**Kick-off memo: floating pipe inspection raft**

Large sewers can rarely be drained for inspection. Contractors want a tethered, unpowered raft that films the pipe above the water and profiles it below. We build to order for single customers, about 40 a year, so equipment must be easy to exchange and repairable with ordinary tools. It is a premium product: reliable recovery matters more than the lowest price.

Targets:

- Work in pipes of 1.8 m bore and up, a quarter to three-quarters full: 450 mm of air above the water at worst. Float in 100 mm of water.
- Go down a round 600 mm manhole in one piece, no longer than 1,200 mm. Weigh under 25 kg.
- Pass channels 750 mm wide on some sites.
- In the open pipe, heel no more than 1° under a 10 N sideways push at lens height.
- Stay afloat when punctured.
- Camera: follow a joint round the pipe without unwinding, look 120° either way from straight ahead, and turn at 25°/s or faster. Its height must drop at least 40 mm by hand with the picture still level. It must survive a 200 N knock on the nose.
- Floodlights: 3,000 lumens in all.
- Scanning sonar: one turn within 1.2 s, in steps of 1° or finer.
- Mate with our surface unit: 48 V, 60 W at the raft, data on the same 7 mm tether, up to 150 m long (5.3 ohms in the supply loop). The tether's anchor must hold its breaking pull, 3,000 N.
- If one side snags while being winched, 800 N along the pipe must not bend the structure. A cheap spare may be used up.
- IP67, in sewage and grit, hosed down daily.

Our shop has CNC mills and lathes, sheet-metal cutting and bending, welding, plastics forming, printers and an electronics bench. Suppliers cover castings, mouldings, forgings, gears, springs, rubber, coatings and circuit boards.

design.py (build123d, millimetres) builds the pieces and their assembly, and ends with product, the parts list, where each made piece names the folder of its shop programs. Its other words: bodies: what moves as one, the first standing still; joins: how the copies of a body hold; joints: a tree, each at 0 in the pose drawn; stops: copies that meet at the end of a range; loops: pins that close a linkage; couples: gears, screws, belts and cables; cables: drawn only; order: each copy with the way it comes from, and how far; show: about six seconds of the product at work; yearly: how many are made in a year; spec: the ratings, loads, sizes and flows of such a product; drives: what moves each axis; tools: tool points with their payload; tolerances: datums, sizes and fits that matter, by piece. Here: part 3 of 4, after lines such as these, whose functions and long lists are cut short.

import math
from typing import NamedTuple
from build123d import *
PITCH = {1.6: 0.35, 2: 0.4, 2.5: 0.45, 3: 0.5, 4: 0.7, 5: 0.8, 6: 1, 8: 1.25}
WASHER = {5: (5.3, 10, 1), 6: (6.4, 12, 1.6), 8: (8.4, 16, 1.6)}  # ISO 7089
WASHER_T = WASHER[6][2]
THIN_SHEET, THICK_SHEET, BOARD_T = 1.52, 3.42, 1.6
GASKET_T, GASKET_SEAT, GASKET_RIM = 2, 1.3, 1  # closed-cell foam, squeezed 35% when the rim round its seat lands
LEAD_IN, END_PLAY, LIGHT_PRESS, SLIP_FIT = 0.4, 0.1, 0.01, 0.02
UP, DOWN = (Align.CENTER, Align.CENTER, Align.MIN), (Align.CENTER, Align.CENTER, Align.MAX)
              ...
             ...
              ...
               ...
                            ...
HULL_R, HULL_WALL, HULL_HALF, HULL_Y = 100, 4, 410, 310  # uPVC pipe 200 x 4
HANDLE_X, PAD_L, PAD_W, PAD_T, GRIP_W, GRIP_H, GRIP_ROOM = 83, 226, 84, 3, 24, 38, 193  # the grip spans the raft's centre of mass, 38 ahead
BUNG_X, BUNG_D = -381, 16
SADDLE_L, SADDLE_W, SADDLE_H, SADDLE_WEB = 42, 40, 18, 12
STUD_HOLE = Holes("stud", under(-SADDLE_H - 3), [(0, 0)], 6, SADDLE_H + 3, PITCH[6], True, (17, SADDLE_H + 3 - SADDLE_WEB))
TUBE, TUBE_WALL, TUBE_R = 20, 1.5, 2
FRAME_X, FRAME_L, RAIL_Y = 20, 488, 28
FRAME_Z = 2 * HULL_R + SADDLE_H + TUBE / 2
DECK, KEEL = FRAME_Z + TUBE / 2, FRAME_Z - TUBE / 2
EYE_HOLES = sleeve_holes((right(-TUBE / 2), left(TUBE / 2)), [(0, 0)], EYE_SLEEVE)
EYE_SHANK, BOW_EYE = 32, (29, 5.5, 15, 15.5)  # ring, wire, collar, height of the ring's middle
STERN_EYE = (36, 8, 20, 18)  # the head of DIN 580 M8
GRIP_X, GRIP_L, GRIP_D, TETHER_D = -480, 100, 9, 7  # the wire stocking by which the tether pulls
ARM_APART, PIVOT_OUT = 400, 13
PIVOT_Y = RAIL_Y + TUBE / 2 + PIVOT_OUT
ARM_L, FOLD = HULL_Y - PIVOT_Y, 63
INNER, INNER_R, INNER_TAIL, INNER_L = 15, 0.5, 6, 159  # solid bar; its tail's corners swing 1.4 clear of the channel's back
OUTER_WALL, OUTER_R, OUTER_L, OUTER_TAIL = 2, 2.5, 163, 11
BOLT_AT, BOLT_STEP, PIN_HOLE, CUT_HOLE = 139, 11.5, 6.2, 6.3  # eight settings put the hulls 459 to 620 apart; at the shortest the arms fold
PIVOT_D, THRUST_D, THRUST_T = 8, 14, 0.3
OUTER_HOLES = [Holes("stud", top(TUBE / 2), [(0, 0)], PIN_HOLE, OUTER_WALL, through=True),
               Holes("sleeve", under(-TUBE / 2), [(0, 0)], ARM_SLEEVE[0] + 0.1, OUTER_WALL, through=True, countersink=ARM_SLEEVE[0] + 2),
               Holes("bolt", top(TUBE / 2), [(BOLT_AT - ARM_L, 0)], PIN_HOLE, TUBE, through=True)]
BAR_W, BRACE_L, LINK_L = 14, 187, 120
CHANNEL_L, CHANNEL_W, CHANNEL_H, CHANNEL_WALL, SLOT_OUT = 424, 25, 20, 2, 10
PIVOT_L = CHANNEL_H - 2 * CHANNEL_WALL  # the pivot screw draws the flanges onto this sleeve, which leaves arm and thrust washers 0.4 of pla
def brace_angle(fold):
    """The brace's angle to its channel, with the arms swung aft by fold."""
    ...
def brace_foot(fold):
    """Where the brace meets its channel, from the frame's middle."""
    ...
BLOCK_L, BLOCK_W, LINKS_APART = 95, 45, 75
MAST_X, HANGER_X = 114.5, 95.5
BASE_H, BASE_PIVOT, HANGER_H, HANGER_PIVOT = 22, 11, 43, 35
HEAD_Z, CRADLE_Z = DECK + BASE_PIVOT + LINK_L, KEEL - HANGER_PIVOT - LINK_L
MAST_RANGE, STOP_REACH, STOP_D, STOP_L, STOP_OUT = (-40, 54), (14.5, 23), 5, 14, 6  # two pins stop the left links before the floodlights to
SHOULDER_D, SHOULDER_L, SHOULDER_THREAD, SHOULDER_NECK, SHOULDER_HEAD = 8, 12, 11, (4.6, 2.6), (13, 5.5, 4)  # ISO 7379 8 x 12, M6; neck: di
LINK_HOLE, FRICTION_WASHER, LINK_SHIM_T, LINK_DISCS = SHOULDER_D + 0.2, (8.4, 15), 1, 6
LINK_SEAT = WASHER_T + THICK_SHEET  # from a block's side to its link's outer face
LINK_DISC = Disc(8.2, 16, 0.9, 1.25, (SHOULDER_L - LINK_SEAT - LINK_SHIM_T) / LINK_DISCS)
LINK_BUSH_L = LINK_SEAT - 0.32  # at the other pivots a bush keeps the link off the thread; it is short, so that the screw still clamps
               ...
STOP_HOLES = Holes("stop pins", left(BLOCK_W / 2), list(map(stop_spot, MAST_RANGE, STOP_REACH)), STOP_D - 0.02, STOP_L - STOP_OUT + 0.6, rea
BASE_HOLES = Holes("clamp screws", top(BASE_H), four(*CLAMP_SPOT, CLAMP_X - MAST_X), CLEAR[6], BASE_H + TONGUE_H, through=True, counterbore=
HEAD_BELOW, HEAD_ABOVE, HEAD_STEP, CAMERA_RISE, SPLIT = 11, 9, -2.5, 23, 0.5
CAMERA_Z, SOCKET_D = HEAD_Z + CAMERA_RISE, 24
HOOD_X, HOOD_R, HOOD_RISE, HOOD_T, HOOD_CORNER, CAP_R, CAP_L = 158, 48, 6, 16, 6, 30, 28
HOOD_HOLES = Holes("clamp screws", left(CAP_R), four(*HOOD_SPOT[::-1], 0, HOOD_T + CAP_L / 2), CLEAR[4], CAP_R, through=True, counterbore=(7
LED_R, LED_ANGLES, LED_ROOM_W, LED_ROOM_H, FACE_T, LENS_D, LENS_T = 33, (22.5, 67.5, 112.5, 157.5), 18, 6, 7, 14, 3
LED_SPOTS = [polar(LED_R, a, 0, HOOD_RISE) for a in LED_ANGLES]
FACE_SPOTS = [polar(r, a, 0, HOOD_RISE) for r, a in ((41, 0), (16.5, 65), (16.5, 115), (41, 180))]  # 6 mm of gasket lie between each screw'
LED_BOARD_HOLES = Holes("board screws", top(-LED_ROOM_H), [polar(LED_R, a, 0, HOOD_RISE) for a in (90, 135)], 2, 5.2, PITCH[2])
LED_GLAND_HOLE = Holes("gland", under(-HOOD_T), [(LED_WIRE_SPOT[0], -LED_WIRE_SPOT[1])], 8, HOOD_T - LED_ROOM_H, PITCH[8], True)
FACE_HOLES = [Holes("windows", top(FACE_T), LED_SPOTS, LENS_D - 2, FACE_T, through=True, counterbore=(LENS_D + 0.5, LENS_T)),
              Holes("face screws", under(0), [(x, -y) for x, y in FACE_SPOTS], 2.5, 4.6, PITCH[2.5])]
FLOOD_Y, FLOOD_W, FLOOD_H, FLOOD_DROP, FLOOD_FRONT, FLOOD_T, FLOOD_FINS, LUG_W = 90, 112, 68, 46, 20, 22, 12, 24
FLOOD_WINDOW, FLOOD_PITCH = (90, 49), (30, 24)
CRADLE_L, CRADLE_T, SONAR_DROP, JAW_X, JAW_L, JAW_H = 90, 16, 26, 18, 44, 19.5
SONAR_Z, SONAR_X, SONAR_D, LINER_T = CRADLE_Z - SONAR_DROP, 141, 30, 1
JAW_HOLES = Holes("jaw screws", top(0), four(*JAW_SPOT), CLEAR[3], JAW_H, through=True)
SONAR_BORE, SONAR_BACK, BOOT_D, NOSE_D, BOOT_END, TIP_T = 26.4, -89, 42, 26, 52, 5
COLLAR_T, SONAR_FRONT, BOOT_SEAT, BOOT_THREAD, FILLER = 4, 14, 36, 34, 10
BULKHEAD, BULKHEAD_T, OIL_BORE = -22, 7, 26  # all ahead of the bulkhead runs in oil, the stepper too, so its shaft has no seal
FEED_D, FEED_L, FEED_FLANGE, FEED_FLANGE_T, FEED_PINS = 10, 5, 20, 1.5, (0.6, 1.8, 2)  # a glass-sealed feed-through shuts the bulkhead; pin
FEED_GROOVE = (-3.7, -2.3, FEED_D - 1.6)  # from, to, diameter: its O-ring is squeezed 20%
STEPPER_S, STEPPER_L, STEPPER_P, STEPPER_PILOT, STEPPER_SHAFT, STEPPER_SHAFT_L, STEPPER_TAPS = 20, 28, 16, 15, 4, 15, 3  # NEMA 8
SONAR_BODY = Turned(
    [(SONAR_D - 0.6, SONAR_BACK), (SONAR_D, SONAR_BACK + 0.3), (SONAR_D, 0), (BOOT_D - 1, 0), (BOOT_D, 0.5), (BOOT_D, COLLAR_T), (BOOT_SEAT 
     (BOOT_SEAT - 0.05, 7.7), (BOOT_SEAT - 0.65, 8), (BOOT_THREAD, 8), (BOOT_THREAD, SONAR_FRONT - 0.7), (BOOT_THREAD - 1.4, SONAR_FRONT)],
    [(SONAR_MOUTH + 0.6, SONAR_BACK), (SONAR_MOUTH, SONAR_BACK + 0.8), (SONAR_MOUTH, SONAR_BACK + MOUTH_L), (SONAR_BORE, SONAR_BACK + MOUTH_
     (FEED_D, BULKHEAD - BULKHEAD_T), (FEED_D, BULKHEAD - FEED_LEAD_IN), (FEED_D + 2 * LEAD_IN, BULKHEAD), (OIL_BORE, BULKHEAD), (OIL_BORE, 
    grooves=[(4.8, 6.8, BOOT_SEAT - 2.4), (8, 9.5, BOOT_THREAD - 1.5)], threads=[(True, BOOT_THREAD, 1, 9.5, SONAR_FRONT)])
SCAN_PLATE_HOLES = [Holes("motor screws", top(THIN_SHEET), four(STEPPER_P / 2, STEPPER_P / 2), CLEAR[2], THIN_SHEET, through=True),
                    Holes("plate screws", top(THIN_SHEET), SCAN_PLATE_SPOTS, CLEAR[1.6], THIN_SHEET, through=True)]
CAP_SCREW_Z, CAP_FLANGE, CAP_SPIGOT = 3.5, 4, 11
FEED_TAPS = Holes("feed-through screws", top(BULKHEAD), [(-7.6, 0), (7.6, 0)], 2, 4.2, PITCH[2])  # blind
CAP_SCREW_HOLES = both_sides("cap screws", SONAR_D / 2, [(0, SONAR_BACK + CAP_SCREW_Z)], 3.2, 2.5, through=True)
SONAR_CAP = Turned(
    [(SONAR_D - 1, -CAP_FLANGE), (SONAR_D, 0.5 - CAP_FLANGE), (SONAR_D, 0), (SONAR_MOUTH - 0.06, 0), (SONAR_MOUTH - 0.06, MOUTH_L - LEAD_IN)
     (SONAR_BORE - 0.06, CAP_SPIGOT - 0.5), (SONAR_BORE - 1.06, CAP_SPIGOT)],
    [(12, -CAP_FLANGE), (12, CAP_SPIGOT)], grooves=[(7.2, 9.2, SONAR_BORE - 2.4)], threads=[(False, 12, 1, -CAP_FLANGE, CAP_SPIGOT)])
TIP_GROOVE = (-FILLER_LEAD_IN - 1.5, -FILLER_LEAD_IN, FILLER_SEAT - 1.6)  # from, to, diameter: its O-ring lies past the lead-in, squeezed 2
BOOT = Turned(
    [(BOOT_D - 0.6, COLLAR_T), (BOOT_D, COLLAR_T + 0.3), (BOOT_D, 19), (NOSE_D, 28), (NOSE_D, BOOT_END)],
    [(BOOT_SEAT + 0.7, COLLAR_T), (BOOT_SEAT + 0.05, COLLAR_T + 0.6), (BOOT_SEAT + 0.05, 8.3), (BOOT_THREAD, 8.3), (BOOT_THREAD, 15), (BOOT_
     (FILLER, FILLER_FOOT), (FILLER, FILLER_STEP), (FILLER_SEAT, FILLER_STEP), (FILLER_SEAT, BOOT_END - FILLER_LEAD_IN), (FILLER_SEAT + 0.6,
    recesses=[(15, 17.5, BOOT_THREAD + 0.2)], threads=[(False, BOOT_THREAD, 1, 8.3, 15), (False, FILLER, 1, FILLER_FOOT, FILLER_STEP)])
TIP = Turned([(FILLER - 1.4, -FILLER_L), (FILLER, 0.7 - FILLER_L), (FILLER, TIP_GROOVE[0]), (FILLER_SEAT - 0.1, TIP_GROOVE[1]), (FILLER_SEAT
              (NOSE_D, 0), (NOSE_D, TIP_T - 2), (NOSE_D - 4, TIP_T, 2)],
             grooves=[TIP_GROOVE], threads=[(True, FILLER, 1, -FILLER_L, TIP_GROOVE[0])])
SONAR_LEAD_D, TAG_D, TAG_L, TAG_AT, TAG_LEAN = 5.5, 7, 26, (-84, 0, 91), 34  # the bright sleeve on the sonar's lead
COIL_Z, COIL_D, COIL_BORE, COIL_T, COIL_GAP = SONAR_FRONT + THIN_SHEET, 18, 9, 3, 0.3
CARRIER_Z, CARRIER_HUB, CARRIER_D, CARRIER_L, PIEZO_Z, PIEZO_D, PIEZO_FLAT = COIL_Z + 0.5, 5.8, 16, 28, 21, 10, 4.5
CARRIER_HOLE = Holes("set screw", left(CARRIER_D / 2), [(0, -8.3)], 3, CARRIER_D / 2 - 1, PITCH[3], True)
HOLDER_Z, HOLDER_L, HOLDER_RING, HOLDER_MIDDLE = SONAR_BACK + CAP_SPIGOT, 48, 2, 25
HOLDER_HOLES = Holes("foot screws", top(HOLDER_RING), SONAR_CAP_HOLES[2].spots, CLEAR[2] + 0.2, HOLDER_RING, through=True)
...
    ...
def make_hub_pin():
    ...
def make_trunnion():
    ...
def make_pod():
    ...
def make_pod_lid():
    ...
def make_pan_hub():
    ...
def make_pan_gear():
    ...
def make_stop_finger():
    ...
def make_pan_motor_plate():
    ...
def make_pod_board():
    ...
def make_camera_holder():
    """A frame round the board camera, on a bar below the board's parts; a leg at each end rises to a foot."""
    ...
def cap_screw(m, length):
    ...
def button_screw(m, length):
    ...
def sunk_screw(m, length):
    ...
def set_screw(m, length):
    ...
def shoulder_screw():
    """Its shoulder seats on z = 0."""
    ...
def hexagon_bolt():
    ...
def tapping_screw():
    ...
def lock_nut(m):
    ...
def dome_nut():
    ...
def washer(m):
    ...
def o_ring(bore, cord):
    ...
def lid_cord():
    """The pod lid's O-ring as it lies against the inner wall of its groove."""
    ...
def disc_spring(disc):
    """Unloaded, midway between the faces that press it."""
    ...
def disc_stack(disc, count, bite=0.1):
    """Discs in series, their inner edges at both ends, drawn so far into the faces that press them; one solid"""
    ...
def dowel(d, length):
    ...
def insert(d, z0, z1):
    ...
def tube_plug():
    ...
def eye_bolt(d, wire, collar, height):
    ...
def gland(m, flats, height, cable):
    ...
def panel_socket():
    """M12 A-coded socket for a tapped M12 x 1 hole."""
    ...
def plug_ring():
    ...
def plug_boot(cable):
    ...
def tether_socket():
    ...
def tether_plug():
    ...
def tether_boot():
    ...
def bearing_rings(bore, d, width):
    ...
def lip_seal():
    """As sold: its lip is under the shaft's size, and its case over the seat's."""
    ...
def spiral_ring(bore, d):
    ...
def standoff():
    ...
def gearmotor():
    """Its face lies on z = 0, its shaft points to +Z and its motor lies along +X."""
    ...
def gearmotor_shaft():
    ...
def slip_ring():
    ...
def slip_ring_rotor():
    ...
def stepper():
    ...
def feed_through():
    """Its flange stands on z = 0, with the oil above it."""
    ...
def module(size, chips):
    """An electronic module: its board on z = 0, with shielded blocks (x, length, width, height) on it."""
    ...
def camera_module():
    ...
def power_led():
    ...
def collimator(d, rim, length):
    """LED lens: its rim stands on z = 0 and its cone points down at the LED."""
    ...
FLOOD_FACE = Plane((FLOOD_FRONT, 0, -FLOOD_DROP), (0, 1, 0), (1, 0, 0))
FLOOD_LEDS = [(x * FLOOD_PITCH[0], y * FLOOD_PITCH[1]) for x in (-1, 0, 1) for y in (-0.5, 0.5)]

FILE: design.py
def flood_housing():
    """Finned die casting of a six-LED work lamp, about the bolt of its lug."""
    with BuildPart() as housing:
        with BuildSketch(FLOOD_FACE.offset(-6)):
            RectangleRounded(FLOOD_W, FLOOD_H, 7)
        extrude(amount=6 - FLOOD_T)
        with BuildSketch(FLOOD_FACE.offset(-FLOOD_T)):
            with GridLocations(0, 7, 1, 9):
                Rectangle(FLOOD_W - 6, 2.5)
            RectangleRounded(50, 30, 4)
        extrude(amount=-FLOOD_FINS)
        with BuildSketch(Plane.XZ):
            Circle(8.5)
            Polygon((-8, 0), (-8, -22), (10, -14), (8, 0), align=None)
        extrude(amount=LUG_W / 2, both=True)
        with BuildSketch(FLOOD_FACE.offset(-6)):
            RectangleRounded(FLOOD_WINDOW[0] + 4, FLOOD_WINDOW[1] + 4, 3)
        extrude(amount=-12, mode=Mode.SUBTRACT)
        Cylinder(PIN_HOLE / 2, LUG_W, rotation=(90, 0, 0), mode=Mode.SUBTRACT)
        with Locations(FLOOD_FACE.offset(-FLOOD_T - FLOOD_FINS)):
            Cylinder(2.6, 10, align=UP, mode=Mode.SUBTRACT)
    return housing.part


def flood_bezel():
    with BuildPart() as bezel:
        with BuildSketch(FLOOD_FACE):
            RectangleRounded(FLOOD_W, FLOOD_H, 7)
        extrude(amount=-6)
        chamfer(bezel.faces().sort_by(Axis.X)[-1].edges(), 2)
        with BuildSketch(FLOOD_FACE):
            RectangleRounded(*FLOOD_WINDOW, 2)
        extrude(amount=-6, mode=Mode.SUBTRACT)
        with BuildSketch(FLOOD_FACE.offset(-2)):
            RectangleRounded(FLOOD_WINDOW[0] + 8, FLOOD_WINDOW[1] + 8, 3)
        extrude(amount=-4, mode=Mode.SUBTRACT)
    return bezel.part


def flood_layer(margin, depth, thickness):
    with BuildPart() as layer:
        with BuildSketch(FLOOD_FACE.offset(-depth)):
            RectangleRounded(FLOOD_WINDOW[0] + margin, FLOOD_WINDOW[1] + margin, 3)
        extrude(amount=-thickness)
    return layer.part


def flood_reflector():
    with BuildPart() as reflector:
        add(flood_layer(3.6, 6, 10))
        for spot in FLOOD_LEDS:
            with Locations(FLOOD_FACE.offset(-6).location * Pos(spot)):
                Cone(4, 11, 10, align=DOWN, mode=Mode.SUBTRACT)
    return reflector.part


def flood_led():
    """One LED with its optic, which stands in a cup of the reflector."""
    return spun([(0, 0), (3.8, 0), (9, 7.6), (0, 9.5, 24)])


# ================================================================ places
def at(holes, lift=0):
    """The place of a screw in each of these holes: on the face, or on the counterbore's floor."""
    return [holes.face.location * Pos(*spot, lift - (holes.counterbore[1] if holes.counterbore else 0)) for spot in holes.spots]


def on(frame, *sets, lift=0):
    return [frame * place for holes in sets for place in at(holes, lift)]


FLIP = Rot(180, 0, 0)
SIDES = {"right": -1, "left": 1}
ARM_X = (FRAME_X + ARM_APART / 2, FRAME_X - ARM_APART / 2)
HULLS = [Pos(0, s * HULL_Y, HULL_R) for s in SIDES.values()]
HULL_ENDS = [hull * Pos(e * HULL_HALF, 0, 0) * Rot(0, 90 * e, 0) for hull in HULLS for e in (1, -1)]
SADDLES = [Pos(x, s * HULL_Y, 2 * HULL_R + SADDLE_H) for s in SIDES.values() for x in ARM_X]
ARMS = [Pos(x, s * PIVOT_Y, FRAME_Z) * Rot(0, 0, 90 * s) for s in SIDES.values() for x in ARM_X]  # right front, right rear, left front, left rear
FRAME_ENDS = [Pos(FRAME_X + e * (FRAME_L - TUBE) / 2, 0, FRAME_Z) * Rot(0, 0, -90 * e) for e in (1, -1)]
RAILS = [Pos(FRAME_X, s * RAIL_Y, FRAME_Z) * Rot(90 - 90 * s, 0, 0) for s in SIDES.values()]
BRACE_Z = FRAME_Z + CHANNEL_H / 2
FEET = [Pos(FRAME_X + brace_foot(0), s * (PIVOT_Y - PIVOT_OUT + SLOT_OUT), BRACE_Z) for s in SIDES.values()]
BRACES = [foot * Rot(0, 0, s * brace_angle(0)) for foot, s in zip(FEET, SIDES.values())]
BASE, HEAD, HANGER, CRADLE = Pos(MAST_X, 0, DECK), Pos(MAST_X, 0, HEAD_Z), Pos(HANGER_X, 0, KEEL), Pos(HANGER_X, 0, CRADLE_Z)
PIVOTS = [*on(BASE, *pivots(BASE_PIVOT)), *on(HEAD, *pivots(0)), *on(HANGER, *pivots(-HANGER_PIVOT)), *on(CRADLE, *pivots(0))]  # each four: right rear, right front, left rear, left front
LAMP_PIVOTS = [PIVOTS[5], PIVOTS[7]]
SPRUNG, CLAMPED = [*PIVOTS[:5], PIVOTS[6]], PIVOTS[8:]  # the mast's others, and the hanger's
LINKS = [Plane(p.position, (0, 0, up), (0, math.copysign(1, p.position.Y), 0)).location * Pos(0, 0, WASHER_T) for up, some in ((1, PIVOTS[:4]), (-1, PIVOTS[8:12])) for p in some]
FLOODS = [HEAD * Pos(LINKS_APART / 2, s * FLOOD_Y, 0) for s in SIDES.values()]
HOOD = Pos(0, 0, CAMERA_Z) * ahead(HOOD_X).location
SONAR = Pos(0, 0, SONAR_Z) * ahead(SONAR_X).location
JAW = CRADLE * Pos(JAW_X, 0, -SONAR_DROP - SPLIT)
SONAR_END, FEED = SONAR * Pos(0, 0, SONAR_BACK), SONAR * Pos(0, 0, BULKHEAD)
SCAN_PLATE, HOLDER = SONAR * Pos(0, 0, SONAR_FRONT), SONAR * Pos(0, 0, HOLDER_Z)
SONAR_PCB = HOLDER * Plane((0, 0, HOLDER_MIDDLE), (0, 0, 1), (0, 1, 0)).location
BOX = Pos(BOX_X, 0, DECK)
POWER = BOX * Pos(POWER_X, 0, LEDGE_H + SPACER_H)
LID = BOX * Pos(0, 0, BOX_H)
PLATE = BOX * Pos(0, 0, TETHER_Z) * astern(-BOX_L / 2).location
TETHER = PLATE * Pos(0, 0, PLATE_T)
GLANDS = on(BOX, FRONT_GLANDS, SIDE_GLANDS)
CAMERA = Pos(0, 0, CAMERA_Z) * ahead(CAMERA_X).location
COUPLER = CAMERA * Pos(0, 0, PLUG_FACE)
PLUGS = [COUPLER * Pos(0, 0, -SOCKET_L) * FLIP, SONAR_END * Pos(0, 0, -CAP_FLANGE) * FLIP]
ROLL_DECK = CAMERA * Pos(0, 0, CAP_END + POST_L)
ROLL_MOTOR, ROLL_SHAFT = (ROLL_DECK * Pos(*ROLL_MOTOR_AT, THIN_SHEET) * Rot(0, 0, turn) * FLIP for turn in (180, 90 + ROLL_MESH))
PAN = Pos(CAMERA_X + PAN_Z, 0, CAMERA_Z)
POD = PAN * Rot(0, 0, -PAN_POSE) * FLIP
POD_SEATS = [POD * Pos(0, 0, -POD_H / 2), POD * Pos(0, 0, POD_H / 2) * FLIP]
PIN = PAN * Pos(0, 0, -TRUNNION_SEAT) * Rot(0, 0, 90) * FLIP
HUB, HUB_HEAD = PAN * Pos(0, 0, FORK_GAP / 2) * FLIP, PAN * Pos(0, 0, HUB_SEAT)
PAN_PLATE = POD * Pos(0, 0, POD_LEDGE)
PAN_MOTOR = PAN_PLATE * Pos(*PAN_MOTOR_AT, THIN_SHEET) * Rot(0, 0, 90) * FLIP
MESH_LINE = math.degrees(math.atan2(PAN_MOTOR_AT[1], PAN_MOTOR_AT[0]))
PAN_SHAFT = PAN_PLATE * Pos(*PAN_MOTOR_AT, THIN_SHEET) * Rot(0, 0, MESH_LINE + 180 + 180 / PINION_TEETH + (MESH_LINE + PAN_POSE) * GEAR_TEETH / PINION_TEETH) * FLIP
PINIONS = [ROLL_SHAFT * Pos(0, 0, ROLL_PINION_Z) * Rot(0, 180, 0), PAN_SHAFT * Pos(0, 0, PAN_PINION_Z)]
POD_PCB = POD * ahead(POD_ROOM[1]).location * FLIP  # its parts look aft; the LEDs stand on its back
CARRIER_AT = SONAR * Pos(0, 0, CARRIER_Z)
TAG = Pos(*TAG_AT) * Rot(0, 180 - TAG_LEAN, 0)

if __name__ == "__main__":
    roll_inner, roll_outer = bearing_rings(*ROLL_BEARING)
    pan_inner, pan_outer = bearing_rings(*PAN_BEARING)
    roll_seats = [CAMERA * Pos(0, 0, z) for z in (ROLL_Z, ROLL_END - ROLL_BEARING[2])]

    def copies(piece, places):
        return [place * piece for place in places]

    assembly = Compound(children=[
        *copies(make_hull_tube(), HULLS),  # Hull tube
        *copies(make_foam_core(), HULLS),  # Foam core
        *copies(make_joint_sleeve(), HULL_ENDS),  # Joint sleeve
        *copies(make_dome(), HULL_ENDS),  # Dome
        *copies(make_strake(), [HULLS[0], HULLS[1] * Rot(0, 0, 180)]),  # Rubbing strake
        *copies(make_handle(), [h * Pos(HANDLE_X, 0, 0) for h in HULLS]),  # Handle
        *copies(make_bung(), [h * Pos(BUNG_X, 0, 0) for h in HULLS]),  # Vent bung
        *copies(make_saddle(), SADDLES),  # Saddle
        *copies(hexagon_bolt(), [s * at(STUD_HOLE)[0] for s in SADDLES]),  # Saddle stud
        *copies(washer(6), [s * Pos(0, 0, TUBE) for s in SADDLES]),  # Stud washer
        *copies(dome_nut(), [s * Pos(0, 0, TUBE + WASHER_T) for s in SADDLES]),  # Dome nut
        *copies(make_rail(), RAILS),  # Rail
        *copies(make_crosspiece(), FRAME_ENDS),  # Crosspiece
        *copies(make_channel(), [r * left(TUBE / 2).location for r in RAILS]),  # Channel
        *copies(make_eye_sleeve(), [e * at(EYE_HOLES[0])[0] for e in FRAME_ENDS]),  # Eye sleeve
        *copies(make_foot_sleeve(), [p for r in RAILS for p in on(r, RAIL_HOLES[0])]),  # Foot sleeve
        FRAME_ENDS[0] * left(TUBE / 2).location * eye_bolt(*BOW_EYE),  # Towing eye-1
        FRAME_ENDS[1] * left(TUBE / 2).location * eye_bolt(*STERN_EYE),  # Tether eye-1
        Pos(0, 0, GRIP_D / 2) * astern(GRIP_X).location * ring(TETHER_D, GRIP_D, 0, GRIP_L),  # Cable grip-1
        *copies(washer(8), [e * at(EYE_HOLES[0])[0] for e in FRAME_ENDS]),  # Eye washer
        *copies(lock_nut(8), [e * at(EYE_HOLES[0], WASHER_T)[0] for e in FRAME_ENDS]),  # Eye nut
        *copies(make_inner_arm(), ARMS),  # Inner arm
        *copies(make_outer_arm(), [a * Pos(ARM_L, 0, 0) for a in ARMS]),  # Outer arm
        *copies(make_arm_sleeve(), [a * Pos(ARM_L, 0, 0) * at(OUTER_HOLES[1])[0] for a in ARMS]),  # Arm sleeve
        *copies(make_pivot_sleeve(), [a * Pos(0, 0, -PIVOT_L / 2) for a in ARMS]),  # Pivot sleeve
        *copies(ring(PIVOT_D + 0.1, THRUST_D, 0, THRUST_T), [a * f * Pos(0, 0, INNER / 2 + END_PLAY) for a in ARMS for f in (Pos(), FLIP)]),  # Thrust washer
        *copies(tube_plug(), [a * ahead(ARM_L + OUTER_TAIL).location for a in ARMS]),  # Tube plug
        *copies(button_screw(6, 30), [a * Pos(0, 0, CHANNEL_H / 2) for a in ARMS]),  # Arm pivot screw
        *copies(lock_nut(6), [a * FLIP * Pos(0, 0, CHANNEL_H / 2) for a in ARMS]),  # Arm pivot nut
        *copies(button_screw(6, 30), [a * Pos(BOLT_AT, 0, TUBE / 2) for a in ARMS[1::2]]),  # Rear arm bolt
        *copies(button_screw(6, 35), [b * Pos(BRACE_L, 0, THICK_SHEET + END_PLAY + WASHER_T) for b in BRACES]),  # Front arm bolt
        *copies(washer(6), [b * Pos(BRACE_L, 0, THICK_SHEET + END_PLAY) for b in BRACES]),  # Brace pivot washer
        *copies(lock_nut(6), [a * Pos(BOLT_AT, 0, -TUBE / 2) * FLIP for a in ARMS]),  # Arm bolt nut
        *copies(make_brace(), BRACES),  # Brace
        *copies(cap_screw(6, 20), [f * Pos(0, 0, THICK_SHEET + WASHER_T) for f in FEET]),  # Brace clamp screw
        *copies(washer(6), [f * Pos(0, 0, z) for f in FEET for z in (THICK_SHEET, -CHANNEL_WALL - WASHER_T)]),  # Brace clamp washer
        *copies(lock_nut(6), [f * Pos(0, 0, -CHANNEL_WALL - WASHER_T) * FLIP for f in FEET]),  # Brace clamp nut
        BASE * make_mast_base(),  # Mast base-1
        *copies(dowel(STOP_D, STOP_L), on(BASE, STOP_HOLES, lift=STOP_OUT - STOP_L)),  # Mast stop
        HANGER * make_hanger_block(),  # Hanger block-1
        *copies(cap_screw(6, 40), on(BASE, BASE_HOLES)),  # Rail clamp screw
        *copies(make_link(), LINKS),  # Link
        *copies(ring(*FRICTION_WASHER, 0, WASHER_T), PIVOTS),  # Friction washer
        *copies(ring(SHOULDER_D + 0.1, BAR_W, 0, LINK_SHIM_T), [p * Pos(0, 0, LINK_SEAT) for p in SPRUNG]),  # Link shim
        *copies(disc_stack(LINK_DISC, LINK_DISCS), [p * Pos(0, 0, LINK_SEAT + LINK_SHIM_T) for p in SPRUNG]),  # Link spring
        *copies(shoulder_screw(), SPRUNG),  # Shoulder screw
        *copies(make_link_bush(), [p * Pos(0, 0, (LINK_SEAT - LINK_BUSH_L) / 2) for p in CLAMPED + LAMP_PIVOTS]),  # Link bush
        *copies(washer(6), [p * Pos(0, 0, LINK_SEAT) for p in CLAMPED]),  # Link washer
        *copies(cap_screw(6, 16), [p * Pos(0, 0, LINK_SEAT + WASHER_T) for p in CLAMPED]),  # Link screw
        HEAD * make_mast_head(),  # Mast head-1
        *copies(make_lamp_arm(), [p * Pos(0, 0, LINK_SEAT) for p in LAMP_PIVOTS]),  # Lamp arm
        *copies(washer(6), [p * Pos(0, 0, FLOOD_Y + (LUG_W - BLOCK_W) / 2) for p in LAMP_PIVOTS]),  # Lamp washer
        *copies(cap_screw(6, 90), [p * Pos(0, 0, FLOOD_Y + (LUG_W - BLOCK_W) / 2 + WASHER_T) for p in LAMP_PIVOTS]),  # Lamp screw
        *copies(flood_housing(), FLOODS),  # Floodlight housing
        *copies(flood_bezel(), FLOODS),  # Floodlight bezel
        *copies(flood_layer(7.6, 2, 4), FLOODS),  # Floodlight cover
        *copies(flood_reflector(), FLOODS),  # Floodlight reflector
        *copies(flood_layer(3.6, 16, 2), FLOODS),  # Floodlight board
        *copies(flood_led(), [f * FLOOD_FACE.offset(-16).location * Pos(spot) for f in FLOODS for spot in FLOOD_LEDS]),  # Floodlight LED
        HOOD * make_lamp_hood(),  # Lamp hood-1
        *copies(cap_screw(4, 20), on(HOOD, HOOD_HOLES)),  # Hood screw
        HOOD * Pos(0, 0, -LED_ROOM_H) * make_lamp_board(),  # Lamp board-1
        *copies(cap_screw(2, 6), on(HOOD, LED_BOARD_HOLES, lift=BOARD_T)),  # Lamp board screw
        *copies(power_led(), [HOOD * Pos(*spot, BOARD_T - LED_ROOM_H) for spot in LED_SPOTS]),  # Lamp LED
        HOOD * Pos(0, 0, -(GASKET_SEAT + GASKET_T) / 2) * make_lamp_gasket(),  # Lamp gasket-1
        HOOD * make_lamp_face(),  # Lamp face-1
        *copies(collimator(LENS_D + 0.3, LENS_T - 0.5, 7.3), on(HOOD, FACE_HOLES[0])),  # Lamp lens
        *copies(cap_screw(2.5, 20), [HOOD * Pos(*spot, -HOOD_T) * FLIP for spot in FACE_SPOTS]),  # Face screw
        *copies(gland(8, 10, 14, 4), on(HOOD, LED_GLAND_HOLE)),  # Lamp gland
        CRADLE * make_sonar_cradle(),  # Sonar cradle-1
        JAW * make_sonar_jaw(),  # Sonar jaw-1
        *copies(cap_screw(3, 25), [JAW * Pos(*spot, -JAW_H) * FLIP for spot in JAW_HOLES.spots]),  # Jaw screw
        SONAR * Pos(0, 0, HANGER_X + JAW_X - SONAR_X) * make_liner(),  # Liner-1
        SONAR * make_sonar_body(),  # Sonar body-1
        SCAN_PLATE * make_scan_motor_plate(),  # Scan motor plate-1
        SCAN_PLATE * stepper(),  # Scan motor-1
        SCAN_PLATE * ring(0, STEPPER_SHAFT, -3.8, STEPPER_SHAFT_L),  # Scan motor shaft-1
        *copies(cap_screw(2, 4), on(SCAN_PLATE, SCAN_PLATE_HOLES[0])),  # Scan motor screw
        *copies(cap_screw(1.6, 4), on(SCAN_PLATE, SCAN_PLATE_HOLES[1])),  # Scan plate screw
        SONAR * Pos(0, 0, COIL_Z) * ring(COIL_BORE + 0.4, COIL_D, 0, COIL_T),  # Coupler stator-1
        SONAR * Pos(0, 0, COIL_Z + COIL_T + COIL_GAP) * ring(COIL_BORE, COIL_D, 0, COIL_T),  # Coupler rotor-1
        CARRIER_AT * make_transducer_carrier(),  # Transducer carrier-1
        CARRIER_AT * at(CARRIER_HOLE)[0] * set_screw(3, 6),  # Carrier set screw-1
        CARRIER_AT * right(-PIEZO_FLAT).location * Pos(0, PIEZO_Z) * ring(0, PIEZO_D, 0, 3),  # Transducer-1
        SONAR * Pos(0, 0, sum(SONAR_BODY.grooves[0][:2]) / 2) * o_ring(32.5, 1.5),  # Boot O-ring-1
        SONAR * make_sonar_boot(),  # Sonar boot-1
        FEED * feed_through(),  # Feed-through-1
        FEED * Pos(0, 0, sum(FEED_GROOVE[:2]) / 2) * o_ring(8, 1),  # Feed-through O-ring-1
        *copies(cap_screw(2, 5), on(SONAR, FEED_TAPS, lift=FEED_FLANGE_T)),  # Feed-through screw
        FEED * Pos(0, 0, FEED_FLANGE_T) * make_oil_sponge(),  # Oil sponge-1
        SONAR * Pos(0, 0, BOOT_END) * make_sonar_tip(),  # Sonar tip-1
        SONAR * Pos(0, 0, BOOT_END + sum(TIP_GROOVE[:2]) / 2) * o_ring(8.5, 1),  # Tip O-ring-1
        HOLDER * make_board_holder(),  # Board holder-1
        *copies(cap_screw(2, 5), on(HOLDER, HOLDER_HOLES)),  # Holder foot screw
        SONAR_PCB * make_sonar_board(),  # Sonar board-1
        *copies(tapping_screw(), [SONAR_PCB * Pos(*spot, BOARD_T) for spot in SONAR_BOARD_SPOTS]),  # Holder screw
        SONAR_PCB * Pos(0.5, 3, -4) * FLIP * module((40, 13), [(-8, 18, 10, 3), (8, 10, 10, 2)]),  # Sonar transceiver-1
        SONAR_END * make_sonar_end_cap(),  # Sonar end cap-1
        SONAR_END * Pos(0, 0, sum(SONAR_CAP.grooves[0][:2]) / 2) * o_ring(23.5, 1.5),  # End cap O-ring-1
        *copies(button_screw(3, 5), on(SONAR, *CAP_SCREW_HOLES)),  # End cap screw
        *copies(panel_socket(), PLUGS),  # Lead socket
        *copies(plug_ring(), PLUGS),  # Lead plug
        *copies(plug_boot(5.5), PLUGS),  # Lead plug boot
        TAG * ring(SONAR_LEAD_D, TAG_D, 0, TAG_L),  # Lead sleeve-1
        BOX * make_junction_box(),  # Junction box-1
        *copies(washer(5), [BOX * Pos(0, 0, -TUBE) * p for p in at(FOOT_HOLES)]),  # Foot washer
        *copies(cap_screw(5, 30), [BOX * Pos(0, 0, -TUBE) * p for p in at(FOOT_HOLES, WASHER[5][2])]),  # Foot screw
        *copies(ring(3.2, 6, 0, SPACER_H), on(BOX, BOX_TOP_HOLES[1])),  # Board spacer
        BOX * Pos(0, 0, LEDGE_H + SPACER_H / 2) * Box(*HEAT_PAD),  # Gap pad-1
        POWER * make_power_board(),  # Power board-1
        *copies(cap_screw(3, 10), on(BOX, BOX_TOP_HOLES[1], lift=SPACER_H + BOARD_T)),  # Power board screw
        LID * Pos(0, 0, LID_H - BOX_WALL) * FLIP * module((70, 40), [(-15, 28, 28, 7), (20, 20, 30, 9)]),  # Modem-1
        BOX * Pos(0, 0, BOX_H + (GASKET_SEAT - GASKET_T) / 2) * make_box_gasket(),  # Box gasket-1
        LID * make_box_lid(),  # Box lid-1
        *copies(cap_screw(4, 12), on(LID, LID_HOLES)),  # Lid screw
        *copies(gland(12, 14, 19, 6.5), GLANDS),  # Cable gland
        PLATE * make_tether_plate(),  # Tether plate-1
        PLATE * Pos(0, 0, PLATE_SEAL[1] / 2) * o_ring(20, 1.5),  # Plate O-ring-1
        *copies(cap_screw(4, 12), on(PLATE, PLATE_HOLES[1])),  # Plate screw
        TETHER * tether_socket(),  # Tether socket-1
        TETHER * tether_plug(),  # Tether plug-1
        TETHER * tether_boot(),  # Tether boot-1
        COUPLER * make_camera_socket(),  # Camera socket-1
        COUPLER * make_lock_ring(),  # Lock ring-1
        COUPLER * insert(*SOCKET_INSERT),  # Socket insert-1
        COUPLER * at(SOCKET_HOLES[1], SOCKET_INSERT[0] / 2 - INSERT_FLAT + 6 - SOCKET_D / 2)[0] * set_screw(3, 6),  # Socket set screw-1
        COUPLER * insert(*PLUG_INSERT),  # Plug insert-1
        CAMERA * at(SPINDLE_HOLES[1], PLUG_INSERT[0] / 2 - INSERT_FLAT + 3 - PLUG_D / 2)[0] * set_screw(2, 3),  # Plug set screw-1
        CAMERA * make_spindle(),  # Spindle-1
        COUPLER * Pos(0, KEY_R, -KEY_OUT) * dowel(KEY_D, KEY_L),  # Clocking dowel-1
        CAMERA * Pos(0, 0, sum(SPINDLE.grooves[0][:2]) / 2) * o_ring(13.5, 1.5),  # Plug O-ring-1
        CAMERA * make_rear_cap(),  # Rear cap-1
        CAMERA * Pos(0, 0, NECK_Z) * lip_seal(),  # Rotary seal-1
        *copies(roll_inner, roll_seats),  # Roll bearing inner
        *copies(roll_outer, roll_seats),  # Roll bearing outer
        CAMERA * Pos(0, 0, ROLL_Z + ROLL_BEARING[2]) * make_bearing_spacer(),  # Bearing spacer-1
        CAMERA * Pos(0, 0, ROLL_Z + ROLL_BEARING[2]) * make_inner_spacer(),  # Inner spacer-1
        CAMERA * Pos(0, 0, ROLL_END) * spiral_ring(ROLL_BEARING[1] - 2, ROLL_BEARING[1] + 0.9),  # Bore ring-1
        CAMERA * Pos(0, 0, ROLL_END) * Rot(0, 0, ROLL_MESH) * make_roll_gear(),  # Roll gear-1

        CAMERA * Pos(0, 0, ROLL_END + ROLL_GEAR_L) * disc_spring(ROLL_DISC),  # Roll spring-1
        CAMERA * Pos(0, 0, CLIP_Z) * ring(ROLL_GEAR_BORE + 0.05, 17, -SHIM_T, 0),  # Gear shim-1
        CAMERA * Pos(0, 0, CLIP_Z) * spiral_ring(ROLL_GEAR_BORE - 0.55, ROLL_GEAR_BORE + 2.4),  # Shaft ring-1
        CAMERA * Pos(0, 0, SLIP_Z) * slip_ring(),  # Slip ring-1
        CAMERA * Pos(0, 0, SLIP_Z) * slip_ring_rotor(),  # Slip ring rotor-1
        *copies(standoff(), on(CAMERA, REAR_CAP_HOLES)),  # Standoff
        ROLL_DECK * make_roll_motor_plate(),  # Roll motor plate-1
        ROLL_MOTOR * gearmotor(),  # Roll motor-1
        ROLL_SHAFT * gearmotor_shaft(),  # Roll motor shaft-1
        *copies(sunk_screw(1.6, 3), [*on(ROLL_DECK, ROLL_PLATE_HOLES), *on(PAN_PLATE, PAN_PLATE_HOLES)]),  # Motor screw
        *copies(make_pinion(), PINIONS),  # Pinion
        *copies(set_screw(2, 3), [p * at(PINION_HOLE, MOTOR_FLAT - MOTOR_SHAFT / 2 + 3 - PINION_HUB / 2)[0] for p in PINIONS]),  # Pinion set screw
        *copies(cap_screw(2, 5), [ROLL_DECK * Pos(*spot, THIN_SHEET) for spot in ROLL_PLATE_SPOTS]),  # Roll plate screw
        ROLL_DECK * make_drive_board(),  # Drive board-1
        *copies(cap_screw(2, 5), [ROLL_DECK * Pos(*spot, BOARD_T) for spot in DRIVE_SPOTS]),  # Camera board screw
        CAMERA * Pos(0, 0, sum(REAR_CAP.grooves[0][:2]) / 2) * o_ring(48.5, 1.5),  # Barrel O-ring-1
        CAMERA * make_fork(),  # Fork-1
        *copies(set_screw(3, 3), on(CAMERA, *GRUB_HOLES)),  # Barrel set screw
        PIN * make_trunnion(),  # Trunnion-1
        PIN * Pos(0, 0, FACE_GLAND / 2 - BODY_DEEP) * o_ring(10, 1),  # Trunnion O-ring-1
        PIN * Pos(0, 0, -FACE_GLAND / 2) * o_ring(12.5, 1),  # Flange O-ring-1
        *copies(sunk_screw(2, 6), on(PIN, TRUNNION_HOLES[0])),  # Trunnion screw
        PIN * Pos(0, 0, FLANGE_T) * set_screw(6, 4),  # Trunnion plug-1
        HUB * make_pan_hub(),  # Pan hub-1
        HUB_HEAD * make_hub_pin(),  # Hub pin-1
        *copies(cap_screw(2, 12), on(HUB_HEAD, HUB_PIN_HOLES)),  # Pan hub screw
        HUB * Pos(0, 0, PAN_GEAR_Z) * make_pan_gear(),  # Pan gear-1
        HUB * Pos(0, 0, DISC_Z) * disc_spring(PAN_DISC),  # Disc spring-1
        HUB * Pos(0, 0, PAN_HUB_END) * make_stop_finger(),  # Stop finger-1
        *copies(cap_screw(2, 5), on(HUB, PAN_HUB_HOLES[2], lift=THIN_SHEET)),  # Finger screw
        POD * make_pod(),  # Pod-1
        *copies(ring(PAN_BEARING[0], WIPER_D, -WIPER_T, 0), [s * Pos(0, 0, WIPER_SEAT) for s in POD_SEATS]),  # Pan wiper
        *copies(o_ring(10, 1.5), [s * Pos(0, 0, WIPER_SEAT + RING_H / 2) for s in POD_SEATS]),  # Pan O-ring
        *copies(pan_inner, [s * Pos(0, 0, BEARING_Z) for s in POD_SEATS]),  # Pan bearing inner
        *copies(pan_outer, [s * Pos(0, 0, BEARING_Z) for s in POD_SEATS]),  # Pan bearing outer
        PAN_PLATE * make_pan_motor_plate(),  # Pan motor plate-1
        PAN_MOTOR * gearmotor(),  # Pan motor-1
        PAN_SHAFT * gearmotor_shaft(),  # Pan motor shaft-1
        *copies(cap_screw(2, 5), on(POD, POD_HOLES[1], lift=THIN_SHEET)),  # Pan plate screw
        POD * make_camera_holder(),  # Camera holder-1
        *copies(cap_screw(2, 6), on(POD, MOUNT_HOLES[0])),  # Camera holder screw
        POD_PCB * make_pod_board(),  # Pod board-1
        *copies(tapping_screw(), on(POD, MOUNT_HOLES[1], lift=BOARD_T)),  # Pod board screw
        POD_PCB * Pos(0, 0, BOARD_T) * FLIP * camera_module(),  # Camera module-1
        *copies(power_led(), [POD_PCB * FLIP * Pos(y, 0, 0) * Rot(0, 0, 90) for y in (-POD_LED_Y, POD_LED_Y)]),  # Pod LED
        *copies(collimator(POD_LED_D, WINDOW_T - 0.2, 5), on(POD, POD_WINDOWS[1])),  # Pod lamp lens
        POD * at(POD_WINDOWS[0])[0] * ring(0, WINDOW_D, 0, WINDOW_T - 0.2),  # Lens window-1
        POD * Pos(0, 0, POD_RIM + CORD_DEEP / 2) * lid_cord(),  # Lid O-ring-1
        POD * Pos(0, 0, POD_H / 2) * make_pod_lid(),  # Pod lid-1
        *copies(sunk_screw(2, 8), on(POD * Pos(0, 0, POD_H / 2), POD_LID_HOLES)),  # Pod lid screw
    ])


# ================================================================ product
RED, GREY, STEEL = "#b5202e paint", "#7c8184 plastic", "stainless steel"
SS, AL = "stainless steel 316", "aluminium 6061-T6"


def n(name, *numbers): return [f"{name}-{k}" for k in numbers or (1,)]
def all_of(name, count): return n(name, *range(1, count + 1))
def one(*names): return [f"{name}-1" for name in names]
def point(frame, *xyz): return [round(v, 3) for v in (frame * Pos(*xyz or (0, 0, 0))).position]
def way(frame, *xyz): return [round(v, 5) for v in ((frame * Pos(*xyz)).position - frame.position)]
def thread(male, d, pitch, a, b): return {"male": male, "d": d, "pitch": pitch, "from": list(a), "to": list(b)}
def turned_threads(shape): return [thread(male, d, pitch, (0, 0, a), (0, 0, b)) for male, d, pitch, a, b in shape.threads]
def made(name, material, finish, **more): return {name: {"folder": name.lower().replace(" ", "_"), "material": material, "finish": finish, **more}}
def unit(name, sold_as, material, finish, grams, **more): return {name: {"bought": sold_as, "material": material, "finish": finish, "grams": grams, **more}}
def standard(sold_as, *names, finish=STEEL): return {name: {"bought": sold_as, "finish": finish} for name in names}
def seal(name, size): return {name: {"bought": f"ORING {size}", "material": "rubber NBR", "finish": "black rubber"}}


GEARMOTOR_NAME = "12 mm right-angle worm gear motor 12 V, self-locking, 15 rpm, 0.06 N m, stall 0.2 N m at 0.2 A, with magnetic encoder"
STEPPER_NAME = "20 mm hybrid stepper, 28 long, 400 steps a turn, 12 V, 0.2 A a phase, 0.016 N m, shaft 4 x 15, with open bearings and oil-proof leads"
SLIP_RING_NAME = "capsule slip ring 7.9 mm, 8 ways, 1 A each, with leads"
FLOOD_NAME = "LED work lamp 9 to 30 V 18 W, 1800 lm, IP67"
MOTOR_THREADS = [thread(False, 1.6, PITCH[1.6], (x, 0, 0), (x, 0, -2.2)) for x in (-MOTOR_APART / 2, MOTOR_APART / 2)]
PIECES = {
    **made("Hull tube", "PVC", GREY), **made("Dome", "PVC", "#7d7b7a plastic"), **made("Joint sleeve", "PVC", GREY), **made("Foam core", "foam", "white foam"),
    **made("Saddle", "PVC", "#565b63 plastic"),
    **made("Inner arm", "stainless steel 2205", STEEL),  # duplex, yields at 450 MPa: a snag brings the bars to 290
    **{k: v for name in ("Rail", "Crosspiece", "Channel", "Eye sleeve", "Foot sleeve", "Arm sleeve", "Outer arm", "Brace", "Link",
                        "Bearing spacer", "Inner spacer", "Roll motor plate", "Pan motor plate", "Pan hub", "Stop finger") for k, v in made(name, SS, STEEL).items()},
    **{k: v for name in ("Mast base", "Hanger block", "Mast head", "Lamp hood", "Sonar cradle", "Sonar jaw") for k, v in made(name, AL, RED).items()},
    **{k: v for name, shape in (("Camera socket", SOCKET), ("Lock ring", LOCK_RING), ("Spindle", SPINDLE), ("Trunnion", TRUNNION), ("Sonar body", SONAR_BODY), ("Sonar end cap", SONAR_CAP))
       for k, v in made(name, SS, STEEL, threads=turned_threads(shape)).items()},
    **{k: v for name in ("Lamp gasket", "Box gasket", "Oil sponge") for k, v in made(name, "foam", "black foam").items()},  # closed-cell NBR
    **made("Liner", "rubber NBR", "black rubber"), **made("Pivot sleeve", "phosphor bronze", "bronze"), **made("Link bush", "phosphor bronze", "bronze"),
    **{k: v for name in ("Power board", "Drive board", "Lamp board", "Pod board") for k, v in made(name, "FR4", "green plastic").items()},
    **made("Rear cap", SS, "#958f8b stainless steel"), **made("Fork", SS, "#958f8b stainless steel"),
    **made("Lamp face", AL, "aluminium"), **made("Lamp arm", AL, "#242326 anodised aluminium"), **made("Tether plate", AL, "#242326 anodised aluminium"),
    **made("Junction box", AL, "#a9a9b0 paint"), **made("Box lid", AL, "#a9a9b0 paint"),
    **made("Pod", AL, "#6f6a69 anodised aluminium"), **made("Pod lid", AL, "#6f6a69 anodised aluminium"),
    **made("Sonar boot", "PVC", "#d9c6b0 plastic", threads=turned_threads(BOOT)), **made("Sonar tip", "acetal (POM)", "black plastic", threads=turned_threads(TIP)),
    **made("Transducer carrier", "PVC", GREY), **made("Board holder", "PA12", "white plastic"), **made("Camera holder", "PA12", "white plastic"),
    **made("Roll gear", "brass C360", "brass"), **made("Pan gear", "brass C360", "brass"), **made("Pinion", "stainless steel 303", STEEL),
    **made("Hub pin", SS, STEEL), **made("Scan motor plate", SS, STEEL), **made("Sonar board", "FR4", "green plastic"),
    **unit("Rubbing strake", "flexible PVC rubbing strake 60 mm for boats, cut to length", "PVC", "#2e2c2e plastic", 210),
    **unit("Handle", "long moulded PVC boat handle, 190 mm grip, with bonding pad", "PVC", "white plastic", 185),
    **unit("Vent bung", "boat vent bung 16 mm with winged plug and seal", "PVC", "black plastic", 14),
    **unit("Towing eye", "eye bolt M8 with 32 mm shank, stainless A4", SS, STEEL, 32, threads=[thread(True, 8, PITCH[8], (0, 0, 0), (0, 0, -EYE_SHANK))]),
    **unit("Tether eye", "forged eye bolt M8, ring 36, with 32 mm shank, stainless A4, breaks at 8 kN", SS, STEEL, 55, threads=[thread(True, 8, PITCH[8], (0, 0, 0), (0, 0, -EYE_SHANK))]),
    **unit("Cable grip", "stainless wire stocking for cables of 6 to 8 mm, with its strop, breaks at 5 kN", SS, STEEL, 12),
    **unit("Dome nut", "domed lock nut DIN 986 M6 with nylon insert, A4", SS, STEEL, 4.5, threads=[thread(False, 6, PITCH[6], (0, 0, 0), (0, 0, 7.2))]),
    **unit("Thrust washer", "bronze shim washer 8.1 x 14 x 0.3", "phosphor bronze", "bronze", 0.27),
    **unit("Friction washer", "phenolic laminate washer M8, 8.4 x 15 x 1.6", "bakelite", "dark brown plastic", 0.27),
    **unit("Link shim", "bronze shim washer 8.1 x 14 x 1", "phosphor bronze", "bronze", 0.9),
    **unit("Shoulder screw", "shoulder screw 8 x 12, M6, ISO 7379, stainless A4", SS, STEEL, 12, threads=[thread(True, 6, PITCH[6], (0, 0, -SHOULDER_NECK[1]), (0, 0, -SHOULDER_THREAD))]),
    **unit("Tube plug", "short ribbed end plug for square tube 20 x 20 x 2", "HDPE", "black plastic", 1.2),
    **standard("ISO4017 M6x40", "Saddle stud"), **standard("ISO4762 M6x40", "Rail clamp screw"), **standard("ISO4762 M6x90", "Lamp screw"),
    **standard("ISO4762 M6x20", "Brace clamp screw"), **standard("ISO4762 M6x16", "Link screw"),
    **standard("ISO7380 M6x30", "Arm pivot screw", "Rear arm bolt"), **standard("ISO7380 M6x35", "Front arm bolt"), **standard("ISO7380 M3x5", "End cap screw"),
    **standard("ISO4762 M5x30", "Foot screw"), **standard("ISO4762 M4x20", "Hood screw"), **standard("ISO4762 M4x12", "Lid screw", "Plate screw"),
    **standard("ISO4762 M3x25", "Jaw screw"), **standard("ISO4762 M3x10", "Power board screw"), **standard("ISO4762 M2.5x20", "Face screw"),
    **standard("ISO4762 M2x6", "Lamp board screw", "Camera holder screw"), **standard("ISO4762 M2x5", "Roll plate screw", "Camera board screw", "Pan plate screw", "Finger screw", "Holder foot screw", "Feed-through screw"),
    **standard("ISO4762 M2x4", "Scan motor screw"), **standard("ISO4762 M1.6x4", "Scan plate screw"), **standard("ISO4762 M2x12", "Pan hub screw"),
    **standard("ISO10642 M2x6", "Trunnion screw"), **standard("ISO10642 M2x8", "Pod lid screw"), **standard("ISO4026 M3x6", "Carrier set screw", "Socket set screw"),
    **standard("ISO4026 M3x3", "Barrel set screw"), **standard("ISO4026 M2x3", "Pinion set screw", "Plug set screw"), **standard("ISO4026 M6x4", "Trunnion plug"),
    **standard("TAPPING 2.2x6.5", "Holder screw", "Pod board screw"), **standard("ISO2338 2x14", "Clocking dowel"), **standard("ISO2338 5x14", "Mast stop"), **standard("ISO7040 M8", "Eye nut"),
    **standard("ISO7040 M6", "Arm pivot nut", "Arm bolt nut", "Brace clamp nut"), **standard("ISO7089 M8", "Eye washer"), **standard("ISO7089 M5", "Foot washer"),
    **standard("ISO7089 M6", "Stud washer", "Brace clamp washer", "Link washer", "Lamp washer"), **standard("NYLON M6", "Brace pivot washer", finish="white plastic"),
    **standard("BEARING 6802", "Roll bearing inner", "Roll bearing outer", finish="steel"),
    **unit("Motor screw", "countersunk screw ISO 7046 M1.6 x 3, A4", SS, STEEL, 0.05, threads=[thread(True, 1.6, PITCH[1.6], (0, 0, -0.7), (0, 0, -3))]),
    **seal("Boot O-ring", "32.5x1.5"), **seal("Tip O-ring", "8.5x1"), **seal("End cap O-ring", "23.5x1.5"), **seal("Plate O-ring", "20x1.5"), **seal("Plug O-ring", "13.5x1.5"),
    **seal("Barrel O-ring", "48.5x1.5"), **seal("Trunnion O-ring", "10x1"), **seal("Flange O-ring", "12.5x1"), **seal("Pan O-ring", "10x1.5"), **seal("Feed-through O-ring", "8x1"),
    **unit("Feed-through", "hermetic glass-to-metal feed-through, 9 solder pins, 250 V 2 A, 20 bar, 10 mm plug with flange", SS, STEEL, 6),
    **unit("Pan wiper", "PTFE wiper washer 10 x 16 x 1.2", "PTFE", "white plastic", 0.32),
    **unit("Floodlight housing", FLOOD_NAME, "aluminium A380", "#2b2a2e paint", 250), **unit("Floodlight bezel", FLOOD_NAME, "aluminium A380", "#2b2a2e paint", 35),
    **unit("Floodlight cover", FLOOD_NAME, "PC", "clear", 26), **unit("Floodlight reflector", FLOOD_NAME, "PC", "chrome", 15),
    **unit("Floodlight board", FLOOD_NAME, "aluminium", "white paint", 30), **unit("Floodlight LED", FLOOD_NAME, "acrylic", "#fffbe6 plastic", 1),
    **unit("Lamp LED", "white LED 2835, 3 V 0.5 W", "PA6", "#fff3b0 plastic", 0.015), **unit("Pod LED", "white LED 2835, 3 V 0.5 W", "PA6", "#fff3b0 plastic", 0.015),
    **unit("Lamp lens", "frosted LED collimator lens 14 mm", "acrylic", "#fffdf2 plastic", 0.8), **unit("Pod lamp lens", "frosted LED collimator lens 10 mm", "acrylic", "#fffdf2 plastic", 0.3),
    **unit("Lid O-ring", "O-ring, bore 52, cord 1, laid in an oblong groove", "rubber NBR", "black rubber", 0.16),
    **unit("Disc spring", "disc spring DIN 2093 B, 16 x 8.2 x 0.6, 410 N", "spring steel 51CrV4", "phosphated, dark grey", 0.7, flexible=True),
    **unit("Roll spring", "disc spring DIN 2093 C, 22.5 x 11.2 x 0.6, 425 N", "spring steel 51CrV4", "phosphated, dark grey", 1.4, flexible=True),
    **unit("Link spring", "stack of six disc springs DIN 2093 A, 16 x 8.2 x 0.9, stainless, in series, 7.5 free, 900 N at 6", "stainless spring steel 301", STEEL, 6.3, flexible=True),
    **unit("Gap pad", "soft thermal gap pad 40 x 40 x 3.5, 3 W/mK", "silicone", "blue rubber", 15),
    **unit("Lens window", "sapphire window 14 x 1.8", "glass", "clear", 1.1),
    **unit("Camera module", "board camera 12 x 12 with image processor and automatic exposure, 720p AHD output for 75 ohms, fixed-focus M7 lens, 5 to 16 V 1 W, with a three-wire lead", "PC", "black plastic", 2),
    **unit("Lamp gland", "brass cable gland M8 x 1.25, cable 2.5 to 4 mm, IP68", "brass", "nickel-plated", 6, threads=[thread(True, 8, PITCH[8], (0, 0, 0), (0, 0, -6))]),
    **unit("Cable gland", "brass cable gland M12 x 1.5, cable 3 to 6.5 mm, IP68", "brass", "nickel-plated", 15, threads=[thread(True, 12, 1.5, (0, 0, 0), (0, 0, -6))]),
    **unit("Lead socket", "sealed socket M12 A, 8 pins, 30 V 2 A, IP68", SS, STEEL, 22, threads=[thread(True, 12, 1, (0, 0, 0), (0, 0, -7)), thread(False, 12, 1, (0, 0, 12), (0, 0, 3))]),
    **unit("Lead plug", "moulded cable plug M12 A, 8 pins, 30 V 2 A, IP68", SS, STEEL, 18, threads=[thread(True, 12, 1, (0, 0, 12), (0, 0, 3.5))]),
    **unit("Lead plug boot", "moulded cable plug M12 A, 8 pins, 30 V 2 A, IP68", "TPU", "black plastic", 5),
    **unit("Lead sleeve", "heat-shrink marker sleeve 7 x 26", "HDPE", "#dcd8d4 plastic", 0.4),
    **unit("Tether socket", "subsea bulkhead socket M16 x 1.5, 4 pins, 60 V 6 A, keyed", SS, STEEL, 50, threads=[thread(True, 16, 1.5, (0, 0, 0), (0, 0, -8)), thread(True, 20, 1, (0, 0, 4), (0, 0, 16))]),
    **unit("Tether plug", "subsea tether plug, 4 pins, 60 V 6 A, moulded on", SS, "#3a3a3c paint", 80, threads=[thread(False, 20, 1, (0, 0, 4), (0, 0, 16))]),
    **unit("Tether boot", "subsea tether plug, 4 pins, 60 V 6 A, moulded on", "TPU", "black plastic", 8),
    **unit("Socket insert", "connector insert 11 mm with flat, 8 sockets, 30 V 2 A", "PBT-GF30", "black plastic", 2), **unit("Plug insert", "connector insert 10 mm with flat, 8 pins that enter 4 mm, 30 V 2 A", "PBT-GF30", "black plastic", 2),
    **unit("Scan motor", STEPPER_NAME, "steel", "black paint", 58, threads=[thread(False, 2, PITCH[2], (*p, 0), (*p, -STEPPER_TAPS)) for p in four(STEPPER_P / 2, STEPPER_P / 2)]),
    **unit("Scan motor shaft", STEPPER_NAME, "stainless steel 303", "ground steel", 2),
    **unit("Coupler stator", "rotary transformer 18 mm, 2 MHz, with index sensor", "ferrite", "dark grey plastic", 2.5), **unit("Coupler rotor", "rotary transformer 18 mm, 2 MHz, with index sensor", "ferrite", "dark grey plastic", 2.5),
    **unit("Transducer", "backed piezo composite transducer 10 mm, 2 MHz", "ceramic", "brass", 1.5),
    **unit("Sonar transceiver", "sonar transceiver module 2 MHz with its own RS-485 port, trigger and index inputs, pitch and roll sensor, 12 V 2 W", "FR4", "blue plastic", 5),
    **unit("Modem", "two-wire modem and AHD video server module with RS-485, 12 V 3 W", "FR4", "blue plastic", 35),
    **unit("Board spacer", "aluminium round spacer M3 x 3, plain, outside 6", "aluminium", "aluminium", 0.16),
    **unit("Rotary seal", "rubber-cased rotary lip seal 17 x 23 x 4 with wiper, FKM", "rubber FKM", "black rubber", 1.4),
    **unit("Bore ring", "spiral retaining ring for bore 24 x 0.8", "stainless spring steel 301", STEEL, 0.6, flexible=True),
    **unit("Shaft ring", "spiral retaining ring for shaft 11 x 0.8", "stainless spring steel 301", STEEL, 0.4, flexible=True),
    **unit("Gear shim", "shim washer DIN 988 11 x 17 x 0.5", "steel", "steel", 0.5),
    **{k: v for axis in ("Roll", "Pan") for k, v in (unit(f"{axis} motor", GEARMOTOR_NAME, "steel", "zinc steel", 16, threads=MOTOR_THREADS)
                                                    | unit(f"{axis} motor shaft", GEARMOTOR_NAME, "steel", "steel", 0.65)).items()},
    **unit("Slip ring", SLIP_RING_NAME, "PC", "black plastic", 1.5), **unit("Slip ring rotor", SLIP_RING_NAME, "PC", "gold", 0.5),
    **unit("Standoff", "male-female hexagon standoff M2 x 8 + 4, 4 across flats, brass", "brass", "brass", 0.9,
           threads=[thread(True, 2, PITCH[2], (0, 0, 0), (0, 0, -POST_THREAD)), thread(False, 2, PITCH[2], (0, 0, POST_L), (0, 0, POST_L - POST_THREAD - 1))]),
    **unit("Pan bearing inner", "ball bearing 6700, 10 x 15 x 3", "bearing steel 100Cr6", "steel", 0.6), **unit("Pan bearing outer", "ball bearing 6700, 10 x 15 x 3", "bearing steel 100Cr6", "steel", 0.8),
}


def arm(k):
    return [*n("Inner arm", k), *n("Outer arm", k), *n("Arm sleeve", k), *n("Tube plug", k), *n("Thrust washer", 2 * k - 1, 2 * k), *n("Arm bolt nut", k),
            *(n("Front arm bolt", (k + 1) // 2) + n("Brace pivot washer", (k + 1) // 2) if k % 2 else n("Rear arm bolt", k // 2))]


def floodlight(k):
    return [*(f"Floodlight {part}-{k}" for part in ("housing", "bezel", "cover", "reflector", "board")), *n("Floodlight LED", *range(6 * k - 5, 6 * k + 1))]


def hinge(name, on_body, moves, where, axis, travel=None, **more):
    return {"name": name, "type": "hinge", "on": on_body, "moves": moves, "at": where, "axis": axis, **({"range": list(travel)} if travel else {}), **more}


# Screws in tapped holes have thread locker; link and lamp screws, which are slackened to set their joints, have a nylon patch instead. All nuts have nylon inserts.
# The shoulder screws seat on bare metal at 4 N m and are never slackened: with the two lamp screws slack, the mast is pushed to its height and stays there.
# To fold, the brace clamps and the dome nuts are slackened. The bolts through the telescopes and the braces' outer ends are pins, and only snug.
SPRUNG_STACK, CLAMPED_STACK = ("Link shim", "Link spring", "Shoulder screw"), ("Link bush", "Link washer", "Link screw")
BODIES = {"frame": all_of("Rail", 2)}
JOINTS, LOOPS, STOPS, JOINS = [], [], [], []
BRACE_TURN = brace_angle(FOLD) - brace_angle(0) - FOLD
